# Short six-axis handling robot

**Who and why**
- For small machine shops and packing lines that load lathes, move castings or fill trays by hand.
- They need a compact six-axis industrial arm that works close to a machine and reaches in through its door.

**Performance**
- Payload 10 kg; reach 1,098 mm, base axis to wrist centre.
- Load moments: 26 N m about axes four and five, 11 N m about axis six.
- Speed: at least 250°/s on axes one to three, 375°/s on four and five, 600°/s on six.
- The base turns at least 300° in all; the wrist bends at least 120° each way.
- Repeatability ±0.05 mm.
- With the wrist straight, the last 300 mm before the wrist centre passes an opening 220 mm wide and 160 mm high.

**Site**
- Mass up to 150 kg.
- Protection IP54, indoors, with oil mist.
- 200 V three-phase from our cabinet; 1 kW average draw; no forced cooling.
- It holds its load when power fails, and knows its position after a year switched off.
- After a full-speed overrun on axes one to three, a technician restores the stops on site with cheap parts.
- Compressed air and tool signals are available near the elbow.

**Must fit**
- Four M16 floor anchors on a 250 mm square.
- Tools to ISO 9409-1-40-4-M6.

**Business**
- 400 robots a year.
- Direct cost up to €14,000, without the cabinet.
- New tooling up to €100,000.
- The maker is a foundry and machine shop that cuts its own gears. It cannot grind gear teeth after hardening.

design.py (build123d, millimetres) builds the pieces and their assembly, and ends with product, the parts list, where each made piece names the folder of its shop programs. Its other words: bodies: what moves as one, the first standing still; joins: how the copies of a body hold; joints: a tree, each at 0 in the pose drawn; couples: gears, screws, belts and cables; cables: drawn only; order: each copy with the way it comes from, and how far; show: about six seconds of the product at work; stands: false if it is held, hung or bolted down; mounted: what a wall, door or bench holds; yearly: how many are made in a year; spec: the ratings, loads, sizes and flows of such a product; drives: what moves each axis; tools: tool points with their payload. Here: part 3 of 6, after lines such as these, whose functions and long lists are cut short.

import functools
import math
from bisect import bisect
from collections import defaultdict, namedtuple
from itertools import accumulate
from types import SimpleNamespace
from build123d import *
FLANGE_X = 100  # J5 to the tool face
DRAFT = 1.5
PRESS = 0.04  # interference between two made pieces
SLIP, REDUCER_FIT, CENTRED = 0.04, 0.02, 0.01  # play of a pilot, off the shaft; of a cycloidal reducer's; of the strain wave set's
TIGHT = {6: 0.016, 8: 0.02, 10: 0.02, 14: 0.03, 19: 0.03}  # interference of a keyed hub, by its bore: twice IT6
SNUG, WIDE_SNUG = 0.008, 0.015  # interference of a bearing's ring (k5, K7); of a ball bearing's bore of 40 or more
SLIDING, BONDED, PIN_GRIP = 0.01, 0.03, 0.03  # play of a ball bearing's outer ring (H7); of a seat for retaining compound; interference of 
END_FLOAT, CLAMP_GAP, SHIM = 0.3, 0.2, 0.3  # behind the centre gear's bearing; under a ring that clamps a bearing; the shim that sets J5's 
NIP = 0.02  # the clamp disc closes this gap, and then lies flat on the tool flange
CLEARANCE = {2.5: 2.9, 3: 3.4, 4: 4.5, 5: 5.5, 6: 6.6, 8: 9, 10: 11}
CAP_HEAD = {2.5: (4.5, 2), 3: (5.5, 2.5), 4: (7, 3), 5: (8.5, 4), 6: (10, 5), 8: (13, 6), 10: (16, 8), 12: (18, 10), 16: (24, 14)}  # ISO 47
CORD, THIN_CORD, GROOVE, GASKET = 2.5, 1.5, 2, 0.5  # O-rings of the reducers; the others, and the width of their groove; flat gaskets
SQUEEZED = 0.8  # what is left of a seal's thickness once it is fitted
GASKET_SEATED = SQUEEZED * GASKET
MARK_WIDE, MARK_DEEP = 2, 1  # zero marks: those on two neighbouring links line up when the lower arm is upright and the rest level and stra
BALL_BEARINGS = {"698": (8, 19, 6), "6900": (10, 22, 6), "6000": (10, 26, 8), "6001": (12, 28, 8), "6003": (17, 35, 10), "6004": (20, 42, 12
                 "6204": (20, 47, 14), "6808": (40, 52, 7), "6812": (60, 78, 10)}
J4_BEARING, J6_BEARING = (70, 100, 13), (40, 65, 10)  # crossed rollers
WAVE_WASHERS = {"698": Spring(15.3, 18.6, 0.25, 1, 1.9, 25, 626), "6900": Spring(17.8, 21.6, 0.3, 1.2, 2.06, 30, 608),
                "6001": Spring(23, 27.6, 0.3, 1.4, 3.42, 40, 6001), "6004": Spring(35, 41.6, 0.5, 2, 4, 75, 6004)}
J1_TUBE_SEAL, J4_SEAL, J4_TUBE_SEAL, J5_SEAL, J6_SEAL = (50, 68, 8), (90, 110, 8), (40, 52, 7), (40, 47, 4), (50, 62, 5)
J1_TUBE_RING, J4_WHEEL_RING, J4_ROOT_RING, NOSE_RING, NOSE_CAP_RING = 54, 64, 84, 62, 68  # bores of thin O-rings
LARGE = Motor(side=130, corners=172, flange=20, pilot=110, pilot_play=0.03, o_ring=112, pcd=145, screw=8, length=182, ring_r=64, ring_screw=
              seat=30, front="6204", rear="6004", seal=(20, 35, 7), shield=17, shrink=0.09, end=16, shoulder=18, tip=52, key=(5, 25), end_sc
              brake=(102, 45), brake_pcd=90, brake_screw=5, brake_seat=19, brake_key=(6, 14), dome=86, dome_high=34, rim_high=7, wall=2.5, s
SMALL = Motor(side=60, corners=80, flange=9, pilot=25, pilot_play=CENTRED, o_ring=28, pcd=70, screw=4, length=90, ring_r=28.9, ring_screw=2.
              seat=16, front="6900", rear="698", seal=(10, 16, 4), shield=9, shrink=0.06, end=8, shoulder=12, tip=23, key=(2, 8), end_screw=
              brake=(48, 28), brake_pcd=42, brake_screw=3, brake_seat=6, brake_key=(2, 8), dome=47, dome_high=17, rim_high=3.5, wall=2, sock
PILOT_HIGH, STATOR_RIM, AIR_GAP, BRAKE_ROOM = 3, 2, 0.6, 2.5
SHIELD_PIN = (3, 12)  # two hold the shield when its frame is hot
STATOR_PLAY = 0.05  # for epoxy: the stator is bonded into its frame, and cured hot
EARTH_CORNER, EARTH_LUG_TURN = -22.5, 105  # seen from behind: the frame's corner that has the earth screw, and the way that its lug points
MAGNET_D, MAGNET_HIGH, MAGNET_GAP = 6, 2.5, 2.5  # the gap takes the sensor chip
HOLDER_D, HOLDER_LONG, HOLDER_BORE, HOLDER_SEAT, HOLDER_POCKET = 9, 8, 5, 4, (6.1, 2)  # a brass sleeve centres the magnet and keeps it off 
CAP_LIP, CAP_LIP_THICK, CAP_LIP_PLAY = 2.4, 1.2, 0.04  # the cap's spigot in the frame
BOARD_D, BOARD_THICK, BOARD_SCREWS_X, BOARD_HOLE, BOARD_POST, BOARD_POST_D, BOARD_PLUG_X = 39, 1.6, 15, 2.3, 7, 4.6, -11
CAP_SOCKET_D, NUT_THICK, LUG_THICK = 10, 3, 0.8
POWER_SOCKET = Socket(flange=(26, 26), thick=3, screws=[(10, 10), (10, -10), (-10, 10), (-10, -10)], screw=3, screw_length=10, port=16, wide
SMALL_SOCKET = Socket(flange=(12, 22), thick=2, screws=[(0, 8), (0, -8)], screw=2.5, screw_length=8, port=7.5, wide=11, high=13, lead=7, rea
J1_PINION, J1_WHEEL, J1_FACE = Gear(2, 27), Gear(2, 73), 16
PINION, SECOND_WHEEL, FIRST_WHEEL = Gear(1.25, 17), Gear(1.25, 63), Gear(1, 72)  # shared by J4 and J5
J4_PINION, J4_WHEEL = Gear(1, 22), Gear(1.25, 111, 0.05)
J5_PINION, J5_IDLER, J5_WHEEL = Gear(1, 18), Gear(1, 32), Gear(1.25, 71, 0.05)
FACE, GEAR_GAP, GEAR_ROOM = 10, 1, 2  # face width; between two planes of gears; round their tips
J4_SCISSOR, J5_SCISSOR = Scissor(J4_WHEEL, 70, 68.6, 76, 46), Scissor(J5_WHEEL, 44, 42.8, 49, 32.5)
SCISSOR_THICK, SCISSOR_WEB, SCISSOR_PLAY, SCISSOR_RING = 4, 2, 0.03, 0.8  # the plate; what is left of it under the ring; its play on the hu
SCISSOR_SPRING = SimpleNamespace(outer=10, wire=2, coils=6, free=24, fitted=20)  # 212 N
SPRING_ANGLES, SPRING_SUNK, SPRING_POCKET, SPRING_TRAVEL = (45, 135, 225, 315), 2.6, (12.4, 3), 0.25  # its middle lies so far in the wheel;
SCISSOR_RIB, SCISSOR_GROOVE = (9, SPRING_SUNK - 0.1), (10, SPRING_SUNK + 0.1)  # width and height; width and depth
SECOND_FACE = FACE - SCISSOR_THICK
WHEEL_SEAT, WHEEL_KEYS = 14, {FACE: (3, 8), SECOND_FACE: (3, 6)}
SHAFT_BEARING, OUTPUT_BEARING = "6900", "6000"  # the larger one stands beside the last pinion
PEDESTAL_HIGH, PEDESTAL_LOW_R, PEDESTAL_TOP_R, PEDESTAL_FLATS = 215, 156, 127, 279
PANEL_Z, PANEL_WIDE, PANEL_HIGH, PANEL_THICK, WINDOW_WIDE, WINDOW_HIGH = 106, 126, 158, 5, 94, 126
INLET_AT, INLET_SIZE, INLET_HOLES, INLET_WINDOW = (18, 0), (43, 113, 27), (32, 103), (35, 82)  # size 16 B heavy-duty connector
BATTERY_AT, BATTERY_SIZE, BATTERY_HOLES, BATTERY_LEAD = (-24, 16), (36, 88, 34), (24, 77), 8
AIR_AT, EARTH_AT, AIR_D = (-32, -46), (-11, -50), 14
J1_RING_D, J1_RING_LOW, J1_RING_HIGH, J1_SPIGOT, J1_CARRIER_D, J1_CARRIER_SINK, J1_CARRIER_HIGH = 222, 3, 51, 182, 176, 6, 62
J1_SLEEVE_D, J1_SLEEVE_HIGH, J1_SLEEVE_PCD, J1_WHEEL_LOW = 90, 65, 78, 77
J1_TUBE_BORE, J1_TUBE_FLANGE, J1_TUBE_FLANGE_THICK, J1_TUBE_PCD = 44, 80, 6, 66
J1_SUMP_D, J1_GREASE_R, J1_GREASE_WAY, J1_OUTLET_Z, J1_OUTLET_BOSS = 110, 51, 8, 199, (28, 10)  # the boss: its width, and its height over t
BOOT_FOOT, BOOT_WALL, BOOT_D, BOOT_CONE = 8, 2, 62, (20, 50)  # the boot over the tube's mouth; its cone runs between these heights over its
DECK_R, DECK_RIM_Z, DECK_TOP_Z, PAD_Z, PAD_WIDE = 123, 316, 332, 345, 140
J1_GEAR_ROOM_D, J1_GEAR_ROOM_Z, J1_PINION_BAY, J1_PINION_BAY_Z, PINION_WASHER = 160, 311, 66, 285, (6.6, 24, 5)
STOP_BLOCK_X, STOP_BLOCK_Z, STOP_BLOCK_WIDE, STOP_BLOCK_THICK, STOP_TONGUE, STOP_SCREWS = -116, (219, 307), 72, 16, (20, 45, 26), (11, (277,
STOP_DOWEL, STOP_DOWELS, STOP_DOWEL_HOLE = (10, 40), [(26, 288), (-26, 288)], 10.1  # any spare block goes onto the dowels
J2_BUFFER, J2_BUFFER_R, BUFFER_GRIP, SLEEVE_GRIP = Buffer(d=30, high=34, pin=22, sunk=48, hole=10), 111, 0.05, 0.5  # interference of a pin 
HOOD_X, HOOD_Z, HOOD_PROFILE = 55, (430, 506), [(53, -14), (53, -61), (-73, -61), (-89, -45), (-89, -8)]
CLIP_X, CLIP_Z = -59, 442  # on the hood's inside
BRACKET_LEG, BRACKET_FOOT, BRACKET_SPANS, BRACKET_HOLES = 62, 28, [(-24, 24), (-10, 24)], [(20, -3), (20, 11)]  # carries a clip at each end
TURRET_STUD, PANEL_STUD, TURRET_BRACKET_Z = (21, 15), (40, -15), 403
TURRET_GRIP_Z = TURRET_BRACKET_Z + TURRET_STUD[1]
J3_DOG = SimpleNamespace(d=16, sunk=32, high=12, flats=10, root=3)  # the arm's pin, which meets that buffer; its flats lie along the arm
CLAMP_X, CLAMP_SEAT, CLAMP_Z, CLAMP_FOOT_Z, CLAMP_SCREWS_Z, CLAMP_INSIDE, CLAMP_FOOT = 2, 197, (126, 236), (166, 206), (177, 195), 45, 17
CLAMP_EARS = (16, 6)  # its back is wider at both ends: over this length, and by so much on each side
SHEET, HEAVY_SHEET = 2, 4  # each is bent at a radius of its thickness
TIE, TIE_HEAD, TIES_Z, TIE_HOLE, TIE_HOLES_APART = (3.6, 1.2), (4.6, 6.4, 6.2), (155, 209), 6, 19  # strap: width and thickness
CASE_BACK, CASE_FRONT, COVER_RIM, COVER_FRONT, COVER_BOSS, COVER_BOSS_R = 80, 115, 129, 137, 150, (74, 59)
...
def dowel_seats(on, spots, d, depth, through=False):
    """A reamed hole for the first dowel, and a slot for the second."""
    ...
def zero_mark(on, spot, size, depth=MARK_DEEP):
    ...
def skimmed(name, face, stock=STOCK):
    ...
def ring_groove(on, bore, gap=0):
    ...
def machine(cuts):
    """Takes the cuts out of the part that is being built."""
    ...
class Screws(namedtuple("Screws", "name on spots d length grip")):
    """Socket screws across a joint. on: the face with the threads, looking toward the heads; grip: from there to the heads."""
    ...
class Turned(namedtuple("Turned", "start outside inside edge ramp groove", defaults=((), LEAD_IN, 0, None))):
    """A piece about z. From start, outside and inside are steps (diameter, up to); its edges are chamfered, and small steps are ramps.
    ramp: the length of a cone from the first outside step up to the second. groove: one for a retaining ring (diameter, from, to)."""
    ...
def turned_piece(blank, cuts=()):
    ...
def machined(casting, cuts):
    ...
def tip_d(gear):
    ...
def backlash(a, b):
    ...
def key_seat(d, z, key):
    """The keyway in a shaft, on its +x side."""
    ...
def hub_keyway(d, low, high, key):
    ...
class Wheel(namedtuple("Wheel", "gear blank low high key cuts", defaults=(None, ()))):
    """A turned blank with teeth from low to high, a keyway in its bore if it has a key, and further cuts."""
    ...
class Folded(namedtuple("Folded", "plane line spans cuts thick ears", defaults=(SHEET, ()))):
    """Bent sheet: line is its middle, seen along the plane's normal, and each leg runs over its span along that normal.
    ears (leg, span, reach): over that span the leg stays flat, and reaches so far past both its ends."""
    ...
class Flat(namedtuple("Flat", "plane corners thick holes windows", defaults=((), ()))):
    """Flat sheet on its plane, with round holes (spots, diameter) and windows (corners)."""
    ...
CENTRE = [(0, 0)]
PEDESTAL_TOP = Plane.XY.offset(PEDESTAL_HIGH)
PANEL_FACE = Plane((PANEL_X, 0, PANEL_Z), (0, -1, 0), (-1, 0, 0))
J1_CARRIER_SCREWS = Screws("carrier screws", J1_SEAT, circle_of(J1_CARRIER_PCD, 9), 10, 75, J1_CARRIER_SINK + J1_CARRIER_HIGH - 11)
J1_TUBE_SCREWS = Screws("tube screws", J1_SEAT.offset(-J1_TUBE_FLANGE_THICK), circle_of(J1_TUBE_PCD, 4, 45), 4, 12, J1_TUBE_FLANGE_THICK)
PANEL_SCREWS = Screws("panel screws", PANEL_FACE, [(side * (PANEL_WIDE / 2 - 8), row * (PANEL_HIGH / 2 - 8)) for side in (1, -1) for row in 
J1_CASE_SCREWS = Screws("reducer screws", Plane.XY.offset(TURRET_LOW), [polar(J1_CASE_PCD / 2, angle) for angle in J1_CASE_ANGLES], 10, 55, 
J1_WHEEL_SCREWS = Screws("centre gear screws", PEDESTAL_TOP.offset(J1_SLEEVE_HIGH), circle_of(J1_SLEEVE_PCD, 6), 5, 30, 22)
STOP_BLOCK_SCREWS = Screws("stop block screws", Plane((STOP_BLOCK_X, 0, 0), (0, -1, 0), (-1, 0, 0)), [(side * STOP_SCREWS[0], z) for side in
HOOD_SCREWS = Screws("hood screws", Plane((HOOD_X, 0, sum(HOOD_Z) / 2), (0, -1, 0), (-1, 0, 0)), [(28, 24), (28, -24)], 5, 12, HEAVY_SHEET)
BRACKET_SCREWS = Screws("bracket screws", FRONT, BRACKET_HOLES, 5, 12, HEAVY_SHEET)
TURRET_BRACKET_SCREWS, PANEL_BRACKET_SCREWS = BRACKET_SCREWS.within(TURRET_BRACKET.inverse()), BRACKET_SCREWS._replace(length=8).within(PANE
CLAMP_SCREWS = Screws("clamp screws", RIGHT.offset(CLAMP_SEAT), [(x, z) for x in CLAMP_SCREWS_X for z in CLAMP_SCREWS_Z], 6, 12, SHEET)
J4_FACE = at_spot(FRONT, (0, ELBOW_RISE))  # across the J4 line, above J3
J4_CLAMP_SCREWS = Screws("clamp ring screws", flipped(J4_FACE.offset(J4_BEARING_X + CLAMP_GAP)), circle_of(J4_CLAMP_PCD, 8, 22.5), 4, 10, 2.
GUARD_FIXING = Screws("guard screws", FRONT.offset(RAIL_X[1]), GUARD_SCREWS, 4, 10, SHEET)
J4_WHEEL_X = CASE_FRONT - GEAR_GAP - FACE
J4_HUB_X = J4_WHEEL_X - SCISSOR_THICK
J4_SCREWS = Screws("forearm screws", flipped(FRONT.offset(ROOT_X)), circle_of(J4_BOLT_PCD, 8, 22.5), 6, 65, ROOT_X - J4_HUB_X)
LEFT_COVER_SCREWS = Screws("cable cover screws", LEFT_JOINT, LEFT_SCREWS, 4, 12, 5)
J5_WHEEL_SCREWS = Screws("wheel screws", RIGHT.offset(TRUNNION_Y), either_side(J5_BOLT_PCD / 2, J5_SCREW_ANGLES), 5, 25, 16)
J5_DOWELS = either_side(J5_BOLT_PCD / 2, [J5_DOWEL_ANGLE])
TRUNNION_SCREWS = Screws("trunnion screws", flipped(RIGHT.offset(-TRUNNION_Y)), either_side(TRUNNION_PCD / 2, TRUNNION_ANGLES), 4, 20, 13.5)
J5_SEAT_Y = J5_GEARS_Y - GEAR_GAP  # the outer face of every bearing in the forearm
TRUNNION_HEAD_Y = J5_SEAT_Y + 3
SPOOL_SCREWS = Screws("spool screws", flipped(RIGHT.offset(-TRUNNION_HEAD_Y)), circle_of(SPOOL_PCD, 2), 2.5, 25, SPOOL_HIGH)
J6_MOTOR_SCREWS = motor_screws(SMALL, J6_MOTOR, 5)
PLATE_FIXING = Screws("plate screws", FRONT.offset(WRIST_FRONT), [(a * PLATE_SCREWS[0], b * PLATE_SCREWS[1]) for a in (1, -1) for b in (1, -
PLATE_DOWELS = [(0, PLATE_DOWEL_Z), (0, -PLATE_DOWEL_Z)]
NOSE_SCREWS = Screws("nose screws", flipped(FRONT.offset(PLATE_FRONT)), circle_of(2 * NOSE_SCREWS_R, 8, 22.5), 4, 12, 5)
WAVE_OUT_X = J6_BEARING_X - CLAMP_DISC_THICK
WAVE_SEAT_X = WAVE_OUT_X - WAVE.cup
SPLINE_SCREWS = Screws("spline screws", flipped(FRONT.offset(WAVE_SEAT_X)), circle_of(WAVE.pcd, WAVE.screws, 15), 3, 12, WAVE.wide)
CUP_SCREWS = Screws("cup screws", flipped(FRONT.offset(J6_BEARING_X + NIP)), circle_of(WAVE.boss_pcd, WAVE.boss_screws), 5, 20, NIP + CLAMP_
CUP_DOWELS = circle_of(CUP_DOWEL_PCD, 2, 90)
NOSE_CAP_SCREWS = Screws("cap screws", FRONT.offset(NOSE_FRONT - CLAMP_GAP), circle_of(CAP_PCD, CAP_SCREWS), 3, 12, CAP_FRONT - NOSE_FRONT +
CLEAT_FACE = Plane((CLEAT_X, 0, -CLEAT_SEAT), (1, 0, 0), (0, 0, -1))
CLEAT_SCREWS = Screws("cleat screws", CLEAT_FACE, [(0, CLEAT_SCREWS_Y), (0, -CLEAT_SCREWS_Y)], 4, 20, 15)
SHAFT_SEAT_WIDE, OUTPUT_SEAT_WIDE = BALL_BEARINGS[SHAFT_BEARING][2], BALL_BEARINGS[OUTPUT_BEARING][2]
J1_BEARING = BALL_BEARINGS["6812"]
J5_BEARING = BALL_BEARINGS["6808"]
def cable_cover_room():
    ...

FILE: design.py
@functools.cache
def cable_cover_casting():
    rim = LEFT_FACE + LEFT_COVER_SCREWS.grip + 1
    with BuildPart() as casting:
        crown = prism(RIGHT, LEFT_OUTLINE, -rim + 1, -LEFT_COVER_TOP, DRAFT, LEFT_RIM - 4)
        add(crown.fillet(5, crown.faces().sort_by(Axis.Y)[-1].edges()))
        add(prism(RIGHT, LEFT_OUTLINE, -LEFT_FACE + 2, -rim, DRAFT))
        add(cable_cover_room(), mode=Mode.SUBTRACT)
    return casting.part


CABLE_COVER_CUTS = [skimmed("joint face", RIGHT.offset(-LEFT_FACE - GASKET_SEATED)), *LEFT_COVER_SCREWS.holes(sunk=LEFT_COVER_TOP - LEFT_FACE - LEFT_COVER_SCREWS.grip)]


def make_cable_cover():
    return machined(cable_cover_casting(), CABLE_COVER_CUTS)


# ======== Tilting housing

def socket_channel(grown=0):
    reach, wide = SOCKET_CHANNEL
    return box_corners(-wide / 2 - grown, wide / 2 + grown, TUNNEL / 3, reach + grown, 3 + grown)


def wrist_tunnel(front):
    """The room for the J6 motor, with a channel for its cables on the left and one for its power plug on top."""
    reach, high = CABLE_CHANNEL
    return prism(FRONT, square_corners(TUNNEL, 7), TUNNEL_END, front) + [prism(FRONT, box_corners(0, reach, -high / 2, high / 2, 3), TUNNEL_END, front),
                                                                         prism(FRONT, socket_channel(), SOCKET_CHANNEL_END, front)]


@functools.cache
def wrist_skin():
    with BuildPart() as skin:
        add(prism(RIGHT, WRIST_OUTLINE, -WRIST_WIDE / 2, WRIST_WIDE / 2))
        add(prism(FRONT, box_corners(-WRIST_WIDE / 2, WRIST_WIDE / 2, -PLATE_HIGH / 2 - 1, PLATE_HIGH / 2 + 1, WRIST_CORNER), -120, 30), mode=Mode.INTERSECT)
        add(rod(RIGHT, (0, 0), WRIST_PAD_D, -WRIST_PAD, WRIST_PAD))
        add(crowned(FRONT, socket_channel(SPINE_WALL), 0, SOCKET_CHANNEL_END - SPINE_WALL, 0, SPINE_WALL))
    return skin.part


def wrist_casting():
    return wrist_skin() - wrist_tunnel(WRIST_FRONT + 2)


WRIST_RIGHT, WRIST_LEFT = RIGHT.offset(WRIST_PAD), flipped(RIGHT.offset(-WRIST_PAD))
TRUNNION_WALL = TRUNNION_Y - TUNNEL / 2
WRIST_CUTS = [
    skimmed("front face", FRONT.offset(WRIST_FRONT), 1), PLATE_FIXING.threads(), reamed("dowels", PLATE_FIXING.on, PLATE_DOWELS, 4, 7),
    bored("wheel pilot", WRIST_RIGHT, CENTRE, J5_PILOT, WRIST_PAD - TRUNNION_Y, fit=True), J5_WHEEL_SCREWS.threads(through=TRUNNION_WALL),
    reamed("wheel dowels", J5_WHEEL_SCREWS.on, J5_DOWELS, 5, 5),
    bored("trunnion pilot", WRIST_LEFT, CENTRE, J5_PILOT, WRIST_PAD - TRUNNION_Y, fit=True), TRUNNION_SCREWS.threads(through=TRUNNION_WALL),
    drilled("cable way", TRUNNION_SCREWS.on, CENTRE, TRUNNION_BORE, TRUNNION_WALL), zero_mark(WRIST_LEFT, (0, -LEFT_OUTLINE[2][1] - 4), (MARK_WIDE, 8), 4),
]


def make_tilting_housing():
    return machined(wrist_casting(), WRIST_CUTS)


# ======== Servo motors

@functools.cache
def levels(size):
    """Heights along a motor's axis."""
    stack = -size.flange - size.winding - 1
    brake, cap = -size.length + size.brake[1] + BRAKE_ROOM, -size.length - GASKET_SEATED
    board = cap - size.dome_high + size.wall + BOARD_POST
    stack_end, shield, magnet = stack - size.stack, brake + size.shield, board + BOARD_THICK + MAGNET_GAP
    return SimpleNamespace(stack=stack, stack_end=stack_end, shield=shield, brake=brake, cap=cap, board=board, magnet=magnet, power=(stack_end + shield) / 2,
                           tail=magnet + MAGNET_HIGH - HOLDER_POCKET[1] + HOLDER_LONG, key=size.tip - 1.5 - size.key[1] / 2, hub=round(0.47 * size.brake[1]))


def ring_spots(size):
    return circle_of(2 * size.ring_r, 4, 22.5)


def flange_screws(size):
    return Screws("frame screws", Plane.XY.offset(-size.flange), ring_spots(size), size.ring_screw, 5 * math.ceil(size.ring_screw) if size.ring_screw > 3 else 12,
                  size.flange - size.ring_screw - 0.5)


def cap_screws(size):
    return Screws("cap screws", flipped(Plane.XY.offset(-size.length)), ring_spots(size), size.ring_screw, 2 * math.ceil(1.5 * size.ring_screw), size.rim_high + GASKET_SEATED)


def brake_screws(size):
    return Screws("brake screws", flipped(Plane.XY.offset(levels(size).brake)), circle_of(size.brake_pcd, 3, 60), size.brake_screw,
                  5 * math.ceil((size.brake[1] + 1.5 * size.brake_screw) / 5), size.brake[1])


def flange_blank(size):
    z, (_, bearing, wide), (_, seal, seal_wide) = levels(size), BALL_BEARINGS[size.front], size.seal
    return Turned(z.stack, ((size.stator + STATOR_PLAY - max(size.pilot_play, REDUCER_FIT), -size.flange), (size.corners, 0), (size.pilot - size.pilot_play, PILOT_HIGH)),
                  ((size.stator - 2 * STATOR_RIM, -size.flange), (bearing + BONDED, wide - size.flange), (seal - 2 if seal < 20 else seal - 3, PILOT_HIGH - seal_wide), (seal, PILOT_HIGH)))


def flange_cuts(size):
    return [*flange_screws(size).holes(sunk=size.ring_screw + 0.5), drilled("mounting holes", Plane.XY, circle_of(size.pcd, 4, 45), CLEARANCE[size.screw], size.flange),
            ring_groove(Plane.XY, size.o_ring)]


def make_motor_flange(size):
    with BuildPart() as flange:
        add(flange_blank(size).solid())
        Box(size.side, size.side, 2 * size.length, mode=Mode.INTERSECT)
        machine(flange_cuts(size))
    return flange.part


def frame_blank(size):
    z = levels(size)
    return Turned(-size.length, ((1.5 * size.side, -size.flange),), ((size.stator + 2, z.brake), (size.stator + 1, z.shield), (size.stator + STATOR_PLAY, -size.flange)))


def power_socket(size):
    return SMALL_SOCKET if size == SMALL else POWER_SOCKET


def socket_screws(socket, on=Plane.XY):
    return Screws("socket screws", on, socket.screws, socket.screw, socket.screw_length, socket.thick)


def power_screws(size):
    return socket_screws(power_socket(size), Plane((size.side / 2, 0, levels(size).power), (0, 0, 1), (1, 0, 0)))


def earth_screw(size):
    """The frame's own earth terminal, sunk in its rear face under the cap."""
    d = min(size.ring_screw, 4)
    return Screws("earth screw", flipped(Plane.XY.offset(d + LUG_THICK + 0.5 - size.length)), [polar(size.ring_r - 0.5, EARTH_CORNER)], d, 8, LUG_THICK)


def earth_pocket(size):
    """Round the screw's head, and on along its lug into the bore."""
    screw, face = earth_screw(size), cap_screws(size).on
    head = CAP_HEAD[screw.d][0]
    x, y = polar(head, EARTH_LUG_TURN)
    return pocket("earth pocket", face, moved(screw.spots, x / 2, y / 2)[0], (head + 1 + abs(x), head + 1 + abs(y)), screw.on.origin.Z - face.origin.Z, head + 1)


def frame_cuts(size):
    screws, wall = power_screws(size), (size.side - size.stator) / 2 + 2
    return [flange_screws(size).threads(), cap_screws(size).threads(), earth_pocket(size), earth_screw(size).threads(),
            drilled("lead port", screws.on, CENTRE, power_socket(size).port, wall), screws.threads(through=wall)]


def shield_pins(size):
    """Through two flats of the frame, into the shield."""
    faces = [Plane((0, side * size.side / 2, levels(size).brake + size.shield / 2), (1, 0, 0), (0, side, 0)) for side in (1, -1)]
    return [drilled("pins", face, CENTRE, SHIELD_PIN[0], SHIELD_PIN[1] + 1, through=False) for face in faces]


def make_motor_frame(size):
    with BuildPart() as frame:
        add(frame_blank(size).solid())
        add(prism(Plane.XY, octagon(size.side, 3), -size.length - 1, 0), mode=Mode.INTERSECT)
        machine(frame_cuts(size) + shield_pins(size))
    return frame.part


def shield_blank(size):
    z, (_, bearing, wide) = levels(size), BALL_BEARINGS[size.rear]
    floor = z.shield - wide - WAVE_WASHERS[size.rear].high
    return Turned(z.brake, ((size.stator + 1 + size.shrink, z.shield),), ((bearing - (8 if bearing > 30 else 6), floor), (bearing + SLIDING, z.shield)))


def shield_cuts(size):
    screws = brake_screws(size)
    return [screws.threads(through=size.shield), bored("lead notch", screws.on, [(size.stator / 2, 0)], 2 * size.brake_screw, size.shield, through=True)]


def make_motor_shield(size):
    return turned_piece(shield_blank(size), shield_cuts(size) + shield_pins(size))


def shaft_blank(size):
    z, front, rear = levels(size), BALL_BEARINGS[size.front][0], BALL_BEARINGS[size.rear][0]
    return Turned(z.tail - HOLDER_SEAT, ((HOLDER_BORE - BONDED, z.tail), (size.brake_seat + TIGHT[size.brake_seat], z.brake), (rear + SNUG, z.shield), (rear + 3, z.stack_end),
                                         (size.seat - BONDED, z.stack), (size.seat + 2, z.stack + 3), (front + 3, -size.flange), (front + SNUG, size.shoulder), (size.end, size.tip)))


def shaft_keys(size):
    z = levels(size)
    return [(size.end, z.key, size.key), (size.brake_seat, z.brake - z.hub / 2 - 0.2, size.brake_key)]


def shaft_cuts(size):
    thread = [tapped("end screw", Plane.XY.offset(size.tip), CENTRE, size.end_screw, 3 * size.end_screw)] if size.end_screw else []
    return [*(key_seat(*key) for key in shaft_keys(size)), *thread]


def make_motor_shaft(size):
    return turned_piece(shaft_blank(size), shaft_cuts(size))


HOLDER = Turned(0, ((HOLDER_D, HOLDER_LONG),), edge=0.3)
HOLDER_CUTS = [bored("magnet seat", Plane.XY.offset(HOLDER_LONG), CENTRE, *HOLDER_POCKET), reamed("bore", Plane.XY.offset(HOLDER_LONG), CENTRE, HOLDER_BORE, HOLDER_LONG, through=True)]


def make_magnet_holder():
    return turned_piece(HOLDER, HOLDER_CUTS)


def cap_skin(size, inset=0):
    """The encoder cap's outside, or with inset its inside; it stands on z = 0."""
    with BuildPart() as skin:
        add(prism(Plane.XY, octagon(size.side, 3), 0, size.rim_high - inset, DRAFT, inset))
        dome = prism(Plane.XY, octagon(size.dome, 6), 1, size.dome_high - inset, 2, inset)
        add(dome.fillet(3.5 - inset, dome.edges().group_by(Axis.Z)[-1]))
        fillet(skin.edges(Select.NEW), size.wall / 2 + inset)
    return skin.part


BOARD_SCREWS = [(0, BOARD_SCREWS_X), (0, -BOARD_SCREWS_X)]


def cap_socket_z(size):
    return size.rim_high if size.socket_x else size.dome_high


def cap_lips(size):
    """Four arcs that centre the cap, and the sensor in it, on the frame's bore."""
    r, top, lean = size.stator / 2 + 1 - CAP_LIP_PLAY / 2, size.rim_high - size.wall + 0.5, math.tan(math.radians(0.6))
    ring = spun([(r - CAP_LIP_THICK - lean * top, top), (r + lean * top, top), (r - lean * (CAP_LIP - 0.4), 0.4 - CAP_LIP), (r - 0.4, -CAP_LIP), (r - CAP_LIP_THICK + lean * CAP_LIP, -CAP_LIP)])
    lip = ring & prism(Plane.XY, box_corners(r / 2, 2 * r, -r / 5, r / 5, 1), top + 1, -CAP_LIP - 1, 1)
    return [lip.rotate(Axis.Z, angle) for angle in (45, 135, 225, 315)]


def make_encoder_cap(size):
    ceiling = size.dome_high - size.wall
    with BuildPart() as cap:
        add(cap_skin(size))
        bosses = [rod(Plane.XY, spot, 2 * size.ring_screw + 1, size.rim_high, -1, 2) for spot in ring_spots(size)]
        posts = [rod(Plane.XY, spot, BOARD_POST_D + 0.4, ceiling + 1, ceiling - BOARD_POST, DRAFT) for spot in BOARD_SCREWS]
        add(cap_skin(size, size.wall) - bosses - posts, mode=Mode.SUBTRACT)
        add(cap_lips(size))
        add([rod(Plane.XY, spot, CLEARANCE[size.ring_screw] + 0.2, size.rim_high, 0, 0.7) for spot in ring_spots(size)], mode=Mode.SUBTRACT)
        add([rod(Plane.XY, spot, 1.75, ceiling - BOARD_POST, ceiling - 1, 0.6) for spot in BOARD_SCREWS], mode=Mode.SUBTRACT)
        add(rod(Plane.XY, (size.socket_x, 0), CAP_SOCKET_D + 0.4, cap_socket_z(size), cap_socket_z(size) - size.wall, 1), mode=Mode.SUBTRACT)
    return cap.part


def cap_gasket(size):
    return Flat(Plane.XY, octagon(size.side, 3), GASKET, [(ring_spots(size), CLEARANCE[size.ring_screw]), (CENTRE, size.stator + 2)])


def make_cap_gasket(size):
    return cap_gasket(size).part()


def make_encoder_board():
    """The sensor chip lies on top, in the middle, facing the shaft's magnet."""
    with BuildPart() as board:
        with BuildSketch():
            Circle(BOARD_D / 2)
            with Locations(*BOARD_SCREWS):
                Circle(BOARD_HOLE / 2, mode=Mode.SUBTRACT)
        extrude(amount=BOARD_THICK)
    return board.part


def make_stator(size):
    z = levels(size)
    return turned_piece(Turned(z.stack_end, ((size.stator, z.stack),), ((size.air, z.stack),), 0.2))


def make_windings(size):
    """The two end turns."""
    z, outer, inner = levels(size), size.stator / 2 - STATOR_RIM - 1, size.air / 2
    low, high = z.stack_end - size.winding, z.stack + size.winding
    return spun([(inner - 0.2, low), (outer - 1, low), (outer, low + 1), (outer, z.stack_end), (inner, z.stack_end), (inner, z.stack), (outer, z.stack),
                 (outer, high - 1), (outer - 1, high), (inner - 0.2, high)])


def make_rotor(size):
    z = levels(size)
    return turned_piece(Turned(z.stack_end, ((size.air - 2 * AIR_GAP - 0.4, z.stack),), ((size.seat, z.stack),)))


def make_brake_body(size):
    """Coil and armature, on three sleeves; drawn released."""
    z, (d, long), screws = levels(size), size.brake, brake_screws(size)
    with BuildPart() as brake:
        add(Turned(z.brake - long, ((d, z.brake - long / 3), (d - 1, z.brake - long / 6 - 0.2)), ((1.6 * size.brake_seat + 3, z.brake - long / 6 - 0.2),)).solid())
        add([rod(screws.on, spot, 1.8 * screws.d, 0, long / 4) for spot in screws.spots])
        machine(screws.holes())
    return brake.part


def make_brake_disc(size):
    z, d = levels(size), size.brake_pcd - 1.8 * size.brake_screw - 2
    with BuildPart() as disc:
        add(Turned(z.brake - z.hub - 0.2, ((1.6 * size.brake_seat + 2, z.brake - size.brake[1] / 6), (d, z.brake - 0.2)), ((size.brake_seat, z.brake - 0.2),), 0.2).solid())
        add(hub_keyway(size.brake_seat, -size.length, 0, size.brake_key), mode=Mode.SUBTRACT)
    return disc.part


# ======== Gears. Motor pinions are drawn in their motor's coordinates

J1_MOTOR_TEETH = PAD_Z - PEDESTAL_HIGH - J1_WHEEL_LOW  # from the motor's face to the teeth's far end
J1_MOTOR_PINION = Wheel(J1_PINION, Turned(LARGE.shoulder, ((32, J1_MOTOR_TEETH - J1_FACE), (tip_d(J1_PINION), J1_MOTOR_TEETH)), ((LARGE.end + 0.02, J1_MOTOR_TEETH),)),
                        J1_MOTOR_TEETH - J1_FACE, J1_MOTOR_TEETH, LARGE.key)
J1_GEAR_TOP = J1_GEAR_ROOM_Z - PEDESTAL_HIGH
J1_CENTRE_GEAR = Wheel(J1_WHEEL, Turned(J1_SLEEVE_HIGH - 3, ((J1_BEARING[0] - SLIP, J1_SLEEVE_HIGH), (J1_SLEEVE_D, J1_WHEEL_LOW), (tip_d(J1_WHEEL), J1_WHEEL_LOW + J1_FACE),
                                                             (J1_BEARING[0] + 5, J1_GEAR_TOP), (J1_BEARING[0] + WIDE_SNUG, J1_GEAR_TOP + J1_BEARING[2])),
                                        ((J1_TUBE_SEAL[0] + 2, J1_GEAR_TOP + J1_BEARING[2]),)),
                       J1_WHEEL_LOW, J1_WHEEL_LOW + J1_FACE, None, J1_WHEEL_SCREWS.within(PEDESTAL_TOP.location).holes(sunk=6))
JOURNAL = BALL_BEARINGS[SHAFT_BEARING][0]
NEAR_PLANE = SHAFT_SEAT_WIDE + GEAR_GAP  # along an intermediate shaft
FAR_PLANE = NEAR_PLANE + FACE + GEAR_GAP
SHAFT_LONG = FAR_PLANE + FACE + NEAR_PLANE


def wheel_key(face):
    return WHEEL_SEAT, FAR_PLANE + FACE - face / 2, WHEEL_KEYS[face]


def pinion_shaft(face, start=0):
    """For a wheel of that face width; the pinion has the rest of the two planes."""
    seat = FAR_PLANE + FACE - face
    blank = Turned(start, ((JOURNAL + SNUG, SHAFT_SEAT_WIDE), (JOURNAL + 3, NEAR_PLANE), (tip_d(PINION), seat - GEAR_GAP), (WHEEL_SEAT + 2, seat),
                           (WHEEL_SEAT, FAR_PLANE + FACE), (JOURNAL + 3, SHAFT_LONG - SHAFT_SEAT_WIDE), (JOURNAL + SNUG, SHAFT_LONG)), edge=0.3)
    return Wheel(PINION, blank, NEAR_PLANE, seat - GEAR_GAP, None, [key_seat(*wheel_key(face))])


def scissor_turn(size):
    """How far the plate stands turned on its wheel: by the mesh's play."""
    return math.degrees(2 * backlash(size.gear, PINION) / (size.gear.module * size.gear.teeth))


def spring_pockets(size, on, side, turn=0, rib=0):
    """A spring bears on its wheel (side 1) with one end, and on the plate (side -1) with the other; each pocket runs on past the end that is free."""
    wide, cutter = SPRING_POCKET
    spots = [polar(size.springs_r, side * (angle - turn) + math.degrees(SPRING_TRAVEL / 2 / size.springs_r)) for angle in SPRING_ANGLES]
    return Cut("pocket", "spring pockets", on.offset(rib), spots, cutter, rib + SCISSOR_SPRING.outer / 2 + side * SPRING_SUNK + 0.1, size=(wide, SCISSOR_SPRING.fitted + SPRING_TRAVEL), radial=True)


def rib_d(size):
    """The middle of rib and groove runs through the springs' ends."""
    return 2 * round(math.hypot(size.springs_r, SCISSOR_SPRING.fitted / 2))


def rib_groove(size, face):
    return Cut("groove", "rib groove", face, CENTRE, *SCISSOR_GROOVE, size=[((0, 0), rib_d(size) / 2)])


def ring_seat(size, face):
    """The groove in the hub that stands on that face of the wheel."""
    return size.groove, *sorted(face.offset(SCISSOR_WEB + more).origin.Z for more in (0.1, SCISSOR_RING + 0.2))


def scissor_plate(size):
    """It lies on the wheel at z = 0. Its rib and its pockets face the wheel."""
    wide, high = SCISSOR_RIB
    blank = Turned(-high, ((rib_d(size) + wide, 0), (tip_d(size.gear), SCISSOR_THICK)), ((rib_d(size) - wide, 0), (size.hub, SCISSOR_WEB), (size.ring + 1, SCISSOR_THICK)), 0.3)
    return Wheel(size.gear, blank, 0, SCISSOR_THICK, None, [spring_pockets(size, flipped(Plane.XY), -1, scissor_turn(size), high)])


PINION_SHAFT, OUTPUT_PINION_SHAFT = pinion_shaft(FACE), pinion_shaft(SECOND_FACE, SHAFT_SEAT_WIDE - OUTPUT_SEAT_WIDE)
IDLER_LONG = 2 * NEAR_PLANE + FACE
IDLER = Wheel(J5_IDLER, Turned(0, ((JOURNAL + SNUG, SHAFT_SEAT_WIDE), (JOURNAL + 3, NEAR_PLANE), (tip_d(J5_IDLER), NEAR_PLANE + FACE), (JOURNAL + 3, IDLER_LONG - SHAFT_SEAT_WIDE),
                                   (JOURNAL + SNUG, IDLER_LONG)), edge=0.3), NEAR_PLANE, NEAR_PLANE + FACE)
FIRST_GEAR, SECOND_GEAR = (Wheel(gear, Turned(0, ((tip_d(gear), face),), ((WHEEL_SEAT - TIGHT[WHEEL_SEAT], face),), 0.3), 0, face, WHEEL_KEYS[face])
                           for gear, face in ((FIRST_WHEEL, FACE), (SECOND_WHEEL, SECOND_FACE)))
J4_MOTOR_TEETH = J4_WHEEL_X - CASE_BACK

J4_MOTOR_PINION = Wheel(J4_PINION, Turned(SMALL.shoulder, ((16, J4_MOTOR_TEETH), (tip_d(J4_PINION), J4_MOTOR_TEETH + FACE)), ((SMALL.end - TIGHT[SMALL.end], J4_MOTOR_TEETH + FACE),), 0.3),
                        J4_MOTOR_TEETH, J4_MOTOR_TEETH + FACE, SMALL.key)
J5_MOTOR_PINION = Wheel(J5_PINION, Turned(SMALL.shoulder, ((tip_d(J5_PINION), SMALL.shoulder + FACE),), ((SMALL.end - TIGHT[SMALL.end], SMALL.shoulder + FACE),), 0.3),
                        SMALL.shoulder, SMALL.shoulder + FACE, SMALL.key)
ALONG = FRONT.location  # pieces that are turned about the J4 or J6 line: their z is the link's x
J4_WHEEL_HUB = Plane.XY.offset(J4_BEARING_X)
J4_SCISSOR_FACE, J5_SCISSOR_FACE = flipped(Plane.XY.offset(J4_WHEEL_X)), Plane.XY.offset(J5_GEARS_Y + FACE)
J4_OUTPUT = Wheel(J4_WHEEL, Turned(J4_HUB_X, ((J4_SCISSOR.hub - SCISSOR_PLAY, J4_WHEEL_X), (tip_d(J4_WHEEL), J4_WHEEL_X + FACE), (J4_BEARING[0] + 8, J4_BEARING_X), (J4_PILOT - SLIP, J4_BEARING_X + 4)),
                                   ((J4_TUBE_SEAT, J4_BEARING_X + 4),), 0.3, groove=ring_seat(J4_SCISSOR, J4_SCISSOR_FACE)), J4_WHEEL_X, J4_WHEEL_X + FACE, None,
                  [drilled(J4_SCREWS.name, J4_WHEEL_HUB, J4_SCREWS.spots, CLEARANCE[J4_SCREWS.d], J4_BEARING_X - J4_HUB_X), ring_groove(J4_WHEEL_HUB, J4_WHEEL_RING, CLAMP_GAP),
                   spring_pockets(J4_SCISSOR, J4_SCISSOR_FACE, 1), rib_groove(J4_SCISSOR, J4_SCISSOR_FACE)])
J5_STUB = ((J5_PILOT - SLIP, WRIST_PAD), (J5_BEARING[0] + WIDE_SNUG, J5_SEAT_Y))  # of the wheel and of the trunnion
J5_HUB_Y = J5_GEARS_Y + FACE + SCISSOR_THICK
J5_OUTPUT = Wheel(J5_WHEEL, Turned(TRUNNION_Y, (*J5_STUB, (J5_BEARING[0] + 3.5, J5_GEARS_Y), (tip_d(J5_WHEEL), J5_GEARS_Y + FACE), (J5_SCISSOR.hub - SCISSOR_PLAY, J5_HUB_Y)),
                                   edge=0.3, ramp=J5_RAMP, groove=ring_seat(J5_SCISSOR, J5_SCISSOR_FACE)), J5_GEARS_Y, J5_GEARS_Y + FACE, None,
                  [*J5_WHEEL_SCREWS.within(RIGHT.location).holes(sunk=J5_HUB_Y - TRUNNION_Y - J5_WHEEL_SCREWS.grip), spring_pockets(J5_SCISSOR, J5_SCISSOR_FACE, 1),
                   rib_groove(J5_SCISSOR, J5_SCISSOR_FACE), reamed("dowels", flipped(Plane.XY.offset(TRUNNION_Y)), J5_DOWELS, 5, 7.5),
                   reamed("stop pin", J5_SCISSOR_FACE, [(J5_STOP_R, 0)], J5_STOP_PIN[0] - SNUG, FACE, through=True)])


def make_j1_pinion():
    return J1_MOTOR_PINION.part()


def make_j1_centre_gear():
    return J1_CENTRE_GEAR.part()


def make_pinion_shaft():
    return PINION_SHAFT.part()


def make_output_pinion_shaft():
    return OUTPUT_PINION_SHAFT.part()


def make_scissor_plate(size):
    return scissor_plate(size).part()


def make_scissor_spring():
    spring = SCISSOR_SPRING
    with BuildPart() as coil:
        with BuildSketch():
            Circle(spring.outer / 2)
            Circle(spring.outer / 2 - spring.wire, mode=Mode.SUBTRACT)
        extrude(amount=spring.fitted)
    return coil.part


def make_first_wheel():
    return FIRST_GEAR.part()


def make_second_wheel():
    return SECOND_GEAR.part()


def make_j4_pinion():
    return J4_MOTOR_PINION.part()


def make_j4_wheel():
    return J4_OUTPUT.part()


def make_j5_pinion():
    return J5_MOTOR_PINION.part()


def make_j5_idler():
    return IDLER.part()


def make_j5_wheel():
    return J5_OUTPUT.part()


# ======== Other turned and milled pieces

J1_TUBE = Turned(0, ((J1_TUBE_FLANGE - SLIP, J1_TUBE_FLANGE_THICK), (J1_TUBE_SEAL[0], PAD_Z + 6 - J1_TUBE_SCREWS.on.origin.Z)), ((J1_TUBE_BORE, PAD_Z + 6 - J1_TUBE_SCREWS.on.origin.Z),), 1)
J1_TUBE_CUTS = [drilled("tube screws", flipped(Plane.XY), mirrored(J1_TUBE_SCREWS.spots), CLEARANCE[J1_TUBE_SCREWS.d], J1_TUBE_FLANGE_THICK), ring_groove(flipped(Plane.XY), J1_TUBE_RING)]
J4_TUBE = Turned(CASE_BACK - 4, ((J4_TUBE_SEAL[0], J4_HUB_X), (J4_TUBE_SEAT + PRESS, J4_BEARING_X + 2)), ((J4_TUBE_BORE, J4_BEARING_X + 2),), 1)
J4_BEARING_END = J4_BEARING_X + J4_BEARING[2]
J4_SPINDLE = Turned(J4_BEARING_X + CLAMP_GAP, ((J4_BEARING[0] + SNUG, J4_BEARING_END), (J4_BEARING[0] + 8, J4_BEARING_END + 2), (J4_SEAL[0], ROOT_X), (J4_PILOT - SLIP, ROOT_X + 3.5)),
                    ((J4_PILOT, J4_BEARING_X + 4.5), (J4_TUBE_SEAT, ROOT_X + 3.5)))
J4_SPINDLE_CUTS = [J4_SCREWS.within(ALONG)._replace(grip=ROOT_X - J4_SPINDLE.start).holes()[0], reamed("dowel", Plane.XY.offset(ROOT_X), [(J4_DOWEL_R, 0)], 6, 7.5),
                   ring_groove(Plane.XY.offset(ROOT_X), J4_ROOT_RING)]
J4_CLAMP = Turned(CASE_FRONT, ((J4_CLAMP_D, J4_BEARING_X),), ((J4_BEARING[1] - 12, J4_BEARING_X),))
J4_CLAMP_CUTS = J4_CLAMP_SCREWS.within(J4_FACE.location).holes(sunk=J4_BEARING_X + CLAMP_GAP - J4_CLAMP_SCREWS.grip - CASE_FRONT)
TRUNNION_PLACE = flipped(RIGHT).location
TRUNNION = Turned(TRUNNION_Y, (*J5_STUB, (J5_BEARING[0] + 3.5, TRUNNION_HEAD_Y)), ((TRUNNION_BORE, TRUNNION_HEAD_Y),), 0.3, J5_RAMP)
TRUNNION_CUTS = [*TRUNNION_SCREWS.within(TRUNNION_PLACE).holes(sunk=TRUNNION_HEAD_Y - TRUNNION_Y - TRUNNION_SCREWS.grip), SPOOL_SCREWS.within(TRUNNION_PLACE).threads()]
DOG = Turned(-J3_DOG.sunk, ((J3_DOG.d + BUFFER_GRIP, J3_DOG.high),), edge=1)
DOG_CUTS = [Cut("pocket", "flats", Plane((0, side * (J3_DOG.d / 2 + 1), J3_DOG.high), (1, 0, 0), (0, side, 0)), circle_of(J3_DOG.flats + 12, 2), 2 * J3_DOG.root, J3_DOG.d / 2 + 1.2,
                size=(12, 2 * J3_DOG.high)) for side in (1, -1)]
PLATE = Turned(WRIST_FRONT, ((PLATE_D, PLATE_FRONT), (WAVE.d - CENTRED, PLATE_FRONT + 3)), ((SMALL.pilot, PLATE_FRONT + 3),))
PLATE_CUTS = [J6_MOTOR_SCREWS.within(ALONG).threads()._replace(depth=6.2), *PLATE_FIXING.within(ALONG).holes(), ring_groove(Plane.XY.offset(PLATE_FRONT), NOSE_RING),
              *NOSE_SCREWS.within(ALONG).holes(sunk=PLATE_FRONT - WRIST_FRONT - NOSE_SCREWS.grip),
              *dowel_seats(flipped(Plane.XY.offset(WRIST_FRONT)), mirrored(PLATE_DOWELS), 4, PLATE_FRONT - WRIST_FRONT, through=True)]
J6_BEARING_END = J6_BEARING_X + J6_BEARING[2]
NOSE = Turned(PLATE_FRONT, ((NOSE_D, NOSE_FRONT - CLAMP_GAP),), ((WAVE.d, WAVE_SEAT_X), (CLAMP_DISC + 1, WAVE_OUT_X - 2), (J6_BEARING[1] - 7, J6_BEARING_X), (J6_BEARING[1] - SNUG, NOSE_FRONT - CLAMP_GAP)))
NOSE_CUTS = [cut.within(ALONG) for cut in (NOSE_SCREWS.threads(), SPLINE_SCREWS.threads(), NOSE_CAP_SCREWS.threads(), ring_groove(NOSE_CAP_SCREWS.on, NOSE_CAP_RING, CLAMP_GAP),
                                           pocket("cleat seat", CLEAT_FACE.offset(4), (0, 0), (CLEAT[0] + 1, CLEAT[1] + 16), 4, 10), CLEAT_SCREWS.threads())]
NOSE_CAP = Turned(J6_BEARING_END, ((J6_BEARING[1] - 2 * SLIP, NOSE_FRONT), (NOSE_D, CAP_FRONT), (CAP_BOSS_D, CAP_BOSS_FRONT)),
                  ((J6_BEARING[1] - 8, CAP_BOSS_FRONT - J6_SEAL[2]), (J6_SEAL[1], CAP_BOSS_FRONT)))
NOSE_CAP_CUTS = [*NOSE_CAP_SCREWS.within(ALONG).holes(), zero_mark(Plane.XY.offset(CAP_BOSS_FRONT), (0, CAP_BOSS_D / 2), (MARK_WIDE, 4))]  # over the tool's pin hole
TOOL_FACE = Plane.XY.offset(FLANGE_X)
TOOL_FLANGE = Turned(WAVE_OUT_X - 3, ((WAVE.bore - CENTRED, J6_BEARING_X + NIP), (J6_BEARING[0] + SNUG, J6_BEARING_END), (TOOL_D, FLANGE_X)))
TOOL_FLANGE_CUTS = [CUP_SCREWS.within(ALONG).threads(), dowel_slots(CUP_SCREWS.within(ALONG).on, CUP_DOWELS, CUP_DOWEL[0], CUP_DOWEL_SUNK),
                    bored("tool recess", TOOL_FACE, CENTRE, TOOL_RECESS, TOOL_RECESS_DEEP, fit=True),
                    tapped("tool screws", TOOL_FACE, circle_of(TOOL_PCD, 4, 45), 6, 10), reamed("tool pin", TOOL_FACE, [(0, TOOL_PCD / 2)], TOOL_PIN, 8)]
DISC = Turned(WAVE_OUT_X, ((CLAMP_DISC, J6_BEARING_X),), ((WAVE.bore + 0.2, J6_BEARING_X),), 0.3)
DISC_CUTS = [drilled("cup screws", Plane.XY.offset(J6_BEARING_X), CUP_SCREWS.spots, CLEARANCE[CUP_SCREWS.d], CLAMP_DISC_THICK),
             dowel_slots(Plane.XY.offset(J6_BEARING_X), CUP_DOWELS, CUP_DOWEL[0], CLAMP_DISC_THICK, through=True)]
END_WASHER = Turned(0, (PINION_WASHER[1:],))
END_WASHER_CUTS = [drilled("end screw", Plane.XY.offset(PINION_WASHER[2]), CENTRE, PINION_WASHER[0], PINION_WASHER[2])]
CUP_WASHER = Turned(0, ((WAVE.boss, CUP_WASHER_THICK),), ((WAVE.bore + 0.2, CUP_WASHER_THICK),), 0.2)
CUP_WASHER_CUTS = [drilled("cup screws", Plane.XY.offset(CUP_WASHER_THICK), CUP_SCREWS.spots, CLEARANCE[CUP_SCREWS.d], CUP_WASHER_THICK)]
STOP_SIDE = [(STOP_TONGUE[0] / 2, STOP_BLOCK_Z[0], 2), (STOP_TONGUE[2] / 2, STOP_BLOCK_Z[0] + STOP_TONGUE[1], 5), (STOP_BLOCK_WIDE / 2, STOP_BLOCK_Z[0] + STOP_TONGUE[1], 5),
             (STOP_BLOCK_WIDE / 2, STOP_BLOCK_Z[1], 5)]
STOP_BLOCK = Flat(Plane.XY, STOP_SIDE + [(-x, z, radius) for x, z, radius in STOP_SIDE[::-1]], STOP_BLOCK_THICK)
STOP_BLOCK_CUTS = [*STOP_BLOCK_SCREWS.within(STOP_BLOCK_SCREWS.on.location).holes(),
                   reamed("dowels", Plane.XY.offset(STOP_BLOCK_THICK), STOP_DOWELS, STOP_DOWEL_HOLE, STOP_BLOCK_THICK, through=True)]
CLEAT_CUTS = [*CLEAT_SCREWS.within(CLEAT_FACE.location).holes(sunk=CLEAT[2] - CLEAT_SCREWS.grip),
              drilled("tool cable", Plane((CLEAT[0] / 2, 0, CLEAT[2] - 8), (0, 1, 0), (1, 0, 0)), CENTRE, CLEAT_HOLE, CLEAT[0]),
              drilled("tie holes", RIGHT.offset(CLEAT[1] / 2), [(side * CLEAT_TIES_X, CLEAT[2] - 8) for side in (1, -1)], CLEAT_TIE_HOLE, CLEAT[1])]


def make_j1_tube():
    return turned_piece(J1_TUBE, J1_TUBE_CUTS)


def make_j4_tube():
    return turned_piece(J4_TUBE)


def make_j4_spindle():
    return turned_piece(J4_SPINDLE, J4_SPINDLE_CUTS)


def make_j4_clamp_ring():
    return turned_piece(J4_CLAMP, J4_CLAMP_CUTS)


def make_trunnion():
    return turned_piece(TRUNNION, TRUNNION_CUTS)


def stop_pin(size):
    return Turned(-size.sunk, ((size.pin + BUFFER_GRIP, size.high),), edge=1)


def make_stop_pin(size):
    return turned_piece(stop_pin(size))


def make_buffer(size):
    """The urethane sleeve, which is drawn onto its stop pin."""
    with BuildPart() as sleeve:
        with BuildSketch():
            Circle(size.d / 2)
            Circle((size.pin - SLEEVE_GRIP) / 2, mode=Mode.SUBTRACT)
        extrude(amount=size.high)
    return sleeve.part


def make_j3_stop_dog():
    return turned_piece(DOG, DOG_CUTS)


def boot_sides():
    """The boot's outside and inside, as (radius, height) from its sole. The foot is pressed into the turret, and the clip draws the neck onto the insert."""
    foot, neck = (J1_TUBE_SEAL[1] + 1) / 2, CLIP.d / 2
    top, (low, high) = TURRET_GRIP_Z + INSERT_LONG / 2 + 2 - PAD_Z + BOOT_FOOT, BOOT_CONE
    return ([(foot - 1, 0), (foot, 1.5), (foot, BOOT_FOOT), (BOOT_D / 2, BOOT_FOOT + 3), (BOOT_D / 2, low), (neck, high), (neck, top)],
            [(BOOT_D / 2 - BOOT_WALL, 0), (BOOT_D / 2 - BOOT_WALL, low - 0.3), (BOOT_NECK / 2, high - 0.3), (BOOT_NECK / 2, top)])


def make_cable_boot():
    outside, inside = boot_sides()
    with BuildPart() as boot:
        add(spun([*outside, *inside[::-1]]))
    return boot.part


def make_cable_spool():
    """It turns with the trunnion. J6's flat bands wind on its hub, and pass through the slit into its bore."""
    (left, right), hub = SPOOL_SLIT, SPOOL_HUB / 2
    slit = [(left, 1, 2), (right, 1, 2), (right, hub, -right), (2, hub, 1), (2, SPOOL_D, 1), (left, SPOOL_D, 1)]
    with BuildPart() as spool:
        add(spun([(d / 2, z) for d, z in ((SPOOL_BORE, 0), (SPOOL_D, 0), (SPOOL_D, SPOOL_FLANGE), (SPOOL_HUB, SPOOL_FLANGE), (SPOOL_HUB, SPOOL_HIGH - SPOOL_FLANGE),
                                         (SPOOL_D, SPOOL_HIGH - SPOOL_FLANGE), (SPOOL_D, SPOOL_HIGH), (SPOOL_BORE, SPOOL_HIGH))]))
        add(prism(Plane.XY, mirrored(slit), 0, SPOOL_HIGH), mode=Mode.SUBTRACT)
        machine(SPOOL_SCREWS.within(SPOOL_SCREWS.on.location).holes())
    return spool.part


def make_motor_plate():
    with BuildPart() as plate:
        add(PLATE.solid())
        Box(NOSE_D, PLATE_HIGH, 2 * FLANGE_X, mode=Mode.INTERSECT)
        machine(PLATE_CUTS)
    return plate.part


def make_nose():
    return turned_piece(NOSE, NOSE_CUTS)


def make_nose_cap():
    return turned_piece(NOSE_CAP, NOSE_CAP_CUTS)


def make_tool_flange():
    return turned_piece(TOOL_FLANGE, TOOL_FLANGE_CUTS)


def make_clamp_disc():
    return turned_piece(DISC, DISC_CUTS)


def make_pinion_washer():
    return turned_piece(END_WASHER, END_WASHER_CUTS)


def make_cup_washer():
    return turned_piece(CUP_WASHER, CUP_WASHER_CUTS)


def make_stop_block():
    return machined(STOP_BLOCK.part(), STOP_BLOCK_CUTS)


def make_cable_cleat():
    with BuildPart() as cleat:
        Box(*CLEAT, align=(Align.CENTER, Align.CENTER, Align.MIN))
        fillet(cleat.edges().filter_by(Axis.X), CLEAT_ROUND)
        machine(CLEAT_CUTS)
    return cleat.part


# ======== Sheet pieces

def corners_of(size, centre):
    return [(centre[0] + a * size[0] / 2, centre[1] + b * size[1] / 2) for a in (1, -1) for b in (1, -1)]


def window(size, centre, radius):
    return moved(box_corners(-size[0] / 2, size[0] / 2, -size[1] / 2, size[1] / 2, radius), *centre)


PANEL_OUT = PANEL_FACE.offset(PANEL_THICK)
INLET_SCREWS = Screws("inlet screws", PANEL_OUT, corners_of(INLET_HOLES, INLET_AT), 4, 8, 4)
BATTERY_SCREWS = Screws("battery box screws", PANEL_OUT, corners_of(BATTERY_HOLES, BATTERY_AT), 4, 8, 4)
EARTH_SCREW = Screws("earth screw", flipped(PANEL_FACE), mirrored([EARTH_AT]), 5, 6, LUG_THICK)
PANEL = Flat(Plane.XY, window((PANEL_WIDE, PANEL_HIGH), (0, 0), 6), PANEL_THICK,
             [(PANEL_SCREWS.spots, CLEARANCE[5]), ([AIR_AT], AIR_D + 0.5), ([BATTERY_AT], BATTERY_LEAD)], [window(INLET_WINDOW, INLET_AT, 3)])
PANEL_CUTS = [screws.within(PANEL_FACE.location).threads(through=PANEL_THICK) for screws in (INLET_SCREWS, BATTERY_SCREWS, EARTH_SCREW, PANEL_BRACKET_SCREWS)]
ELBOW_PLATE = Flat(Plane.XY, SOCKET_PLATE, HEAVY_SHEET, [(SOCKET_PLATE_SCREWS, CLEARANCE[5]), ([TOOL_SOCKET_AT], TOOL_SOCKET_D + 0.5), ([AIR_OUT_AT], AIR_D + 0.5)])
TOOL_EARTH_SCREW = Screws("earth screw", Plane.XY.offset(HEAVY_SHEET), [TOOL_EARTH_AT], 4, 5, LUG_THICK)
ELBOW_PLATE_CUTS = [TOOL_EARTH_SCREW.threads(through=HEAVY_SHEET)]
REAR_GASKET = Flat(Plane.XY, box_corners(*REAR_Y, REAR_OUTLINE[0][1], REAR_OUTLINE[1][1], 4), GASKET, [(REAR_SCREWS, CLEARANCE[5])],
                   [box_corners(REAR_SCREWS[3][0] + REAR_BOSS / 2 + 1, REAR_Y[1] - REAR_WALL - 1, REAR_SCREWS[2][1] + 12, REAR_SCREWS[0][1] - 10, 6)])
GEAR_GASKET = Flat(Plane.XY, RIGHT_OUTLINE, GASKET, [(RIGHT_SCREWS + RIGHT_DOWELS, CLEARANCE[5])],
                   [[(309, -18, 8), (368, -46, 30), (558, -48, 47), (558, 48, 47), (368, 46, 30), (309, 18, 8)]])
CABLE_GASKET = Flat(Plane.XY, LEFT_OUTLINE, GASKET, [(LEFT_SCREWS, CLEARANCE[4])], [[(x - math.copysign(LEFT_RIM, x - CROTCH_X), z - math.copysign(LEFT_RIM, z), max(r - LEFT_RIM, 3)) for x, z, r in LEFT_OUTLINE]])
CLIP_SEAT = Plane((CLIP_X, HOOD_PROFILE[1][1] + HEAVY_SHEET / 2, CLIP_Z), (1, 0, 0), (0, 1, 0))
BRACKET = Folded(Plane.XY, moved([(BRACKET_LEG - HEAVY_SHEET / 2, 0), (0, 0), (0, BRACKET_FOOT - HEAVY_SHEET / 2)], HEAVY_SHEET / 2, HEAVY_SHEET / 2), BRACKET_SPANS,
                 [*BRACKET_SCREWS.holes(), drilled("studs", RIGHT, [TURRET_STUD, PANEL_STUD], STUD[0], HEAVY_SHEET)], HEAVY_SHEET)
HOOD = Folded(Plane.XY, HOOD_PROFILE, [HOOD_Z] * 4, [*HOOD_SCREWS.holes(), drilled("stud", CLIP_SEAT, [(CLIP.screw, 0)], STUD[0], HEAVY_SHEET)], HEAVY_SHEET)
CLAMP_HALF, CLAMP_LOW, CLAMP_HIGH = (CLAMP_INSIDE + SHEET) / 2, -CLAMP_SEAT - SHEET / 2, -CLAMP_SEAT - CLAMP_INSIDE - SHEET / 2
CLAMP_TOE = CLAMP_HALF + SHEET / 2 + CLAMP_FOOT
CLAMP_SIDE_Z = (CLAMP_Z[0] + CLAMP_EARS[0] + SHEET, CLAMP_Z[1] - CLAMP_EARS[0] - SHEET)
SLEEVE_Y = -CLAMP_SEAT - CLAMP_INSIDE / 2
CLAMP_TIES = drilled("cable ties", FRONT.offset(CLAMP_X + CLAMP_HALF + SHEET / 2), [(SLEEVE_Y + side * TIE_HOLES_APART / 2, z) for side in (1, -1) for z in TIES_Z], TIE_HOLE, SHEET)
CLAMP = Folded(Plane.XY, moved([(-CLAMP_TOE, CLAMP_LOW), (-CLAMP_HALF, CLAMP_LOW), (-CLAMP_HALF, CLAMP_HIGH), (CLAMP_HALF, CLAMP_HIGH), (CLAMP_HALF, CLAMP_LOW), (CLAMP_TOE, CLAMP_LOW)], CLAMP_X),
               [CLAMP_FOOT_Z, CLAMP_SIDE_Z, CLAMP_Z, CLAMP_SIDE_Z, CLAMP_FOOT_Z], [*CLAMP_SCREWS.holes(), CLAMP_TIES], SHEET,
               [(2, span, 2 * SHEET + CLAMP_EARS[1]) for span in ((CLAMP_Z[0], CLAMP_Z[0] + CLAMP_EARS[0]), (CLAMP_Z[1] - CLAMP_EARS[0], CLAMP_Z[1]))])
GUARD = Folded(RIGHT, GUARD_PROFILE, [(-GUARD_Y[1], -GUARD_Y[0])] * 3, GUARD_FIXING.holes())


def make_connector_panel():
    return machined(PANEL.part(), PANEL_CUTS)


def make_socket_plate():
    return machined(ELBOW_PLATE.part(), ELBOW_PLATE_CUTS)


def make_rear_cover_gasket():
    return REAR_GASKET.part()


def make_gear_cover_gasket():
    return GEAR_GASKET.part()


def make_cable_cover_gasket():
    return CABLE_GASKET.part()


def make_cable_hood():
    return HOOD.part()


def make_harness_bracket():
    return BRACKET.part()


def make_sleeve_clamp():
    return CLAMP.part()


def make_elbow_guard():
    return GUARD.part()

# ======== Bought reducers

def groove(d, z, way):
    """A face groove for an O-ring of bore d, sunk from z along way."""
    inner, deep = d / 2 - 0.4, z + way * SQUEEZED * CORD
    return spun([(inner, z), (inner + CORD + 0.8, z), (inner + CORD + 0.8, deep), (inner, deep)])


J1_RINGS = (J1_SUMP_D + 6, J1_SPIGOT + 4)  # bores of the O-rings under the carrier and on the case
J1_CASE_THREADS = J1_CASE_SCREWS.within(PEDESTAL_TOP.location).threads()
J1_SLEEVE_THREADS = J1_WHEEL_SCREWS.within(PEDESTAL_TOP.location).threads()


def make_j1_reducer_case():
    with BuildPart() as case:
        add(Turned(J1_RING_LOW, ((J1_RING_D, J1_RING_HIGH), (J1_SPIGOT - REDUCER_FIT, J1_CARRIER_HIGH - 2)), ((J1_CARRIER_D + 0.4, 12), (J1_CARRIER_D - 7.6, 48), (J1_CARRIER_D - 1.6, J1_CARRIER_HIGH - 2))).solid())
        add(groove(J1_RINGS[1], J1_RING_HIGH, -1), mode=Mode.SUBTRACT)
        machine([J1_CASE_THREADS])
    return case.part


def make_j1_reducer_carrier():
    steps = ((J1_CARRIER_D - REDUCER_FIT, 11.8), (J1_CARRIER_D - 8, 48.2), (J1_CARRIER_D - 2, J1_CARRIER_HIGH))
    with BuildPart() as carrier:
        add(Turned(-J1_CARRIER_SINK, steps, ((J1_SUMP_D, 2), (J1_TUBE_SEAL[0] + 6, 20), (J1_SLEEVE_D + 0.4, J1_CARRIER_HIGH))).solid())
        add(groove(J1_RINGS[0], -J1_CARRIER_SINK, 1), mode=Mode.SUBTRACT)
        machine([*J1_CARRIER_SCREWS.within(PEDESTAL_TOP.location).holes(sunk=11),
                 drilled("grease ways", Plane.XY.offset(J1_CARRIER_HIGH), circle_of(2 * J1_GREASE_R - 1, 3), J1_GREASE_WAY, J1_CARRIER_HIGH)])
    return carrier.part
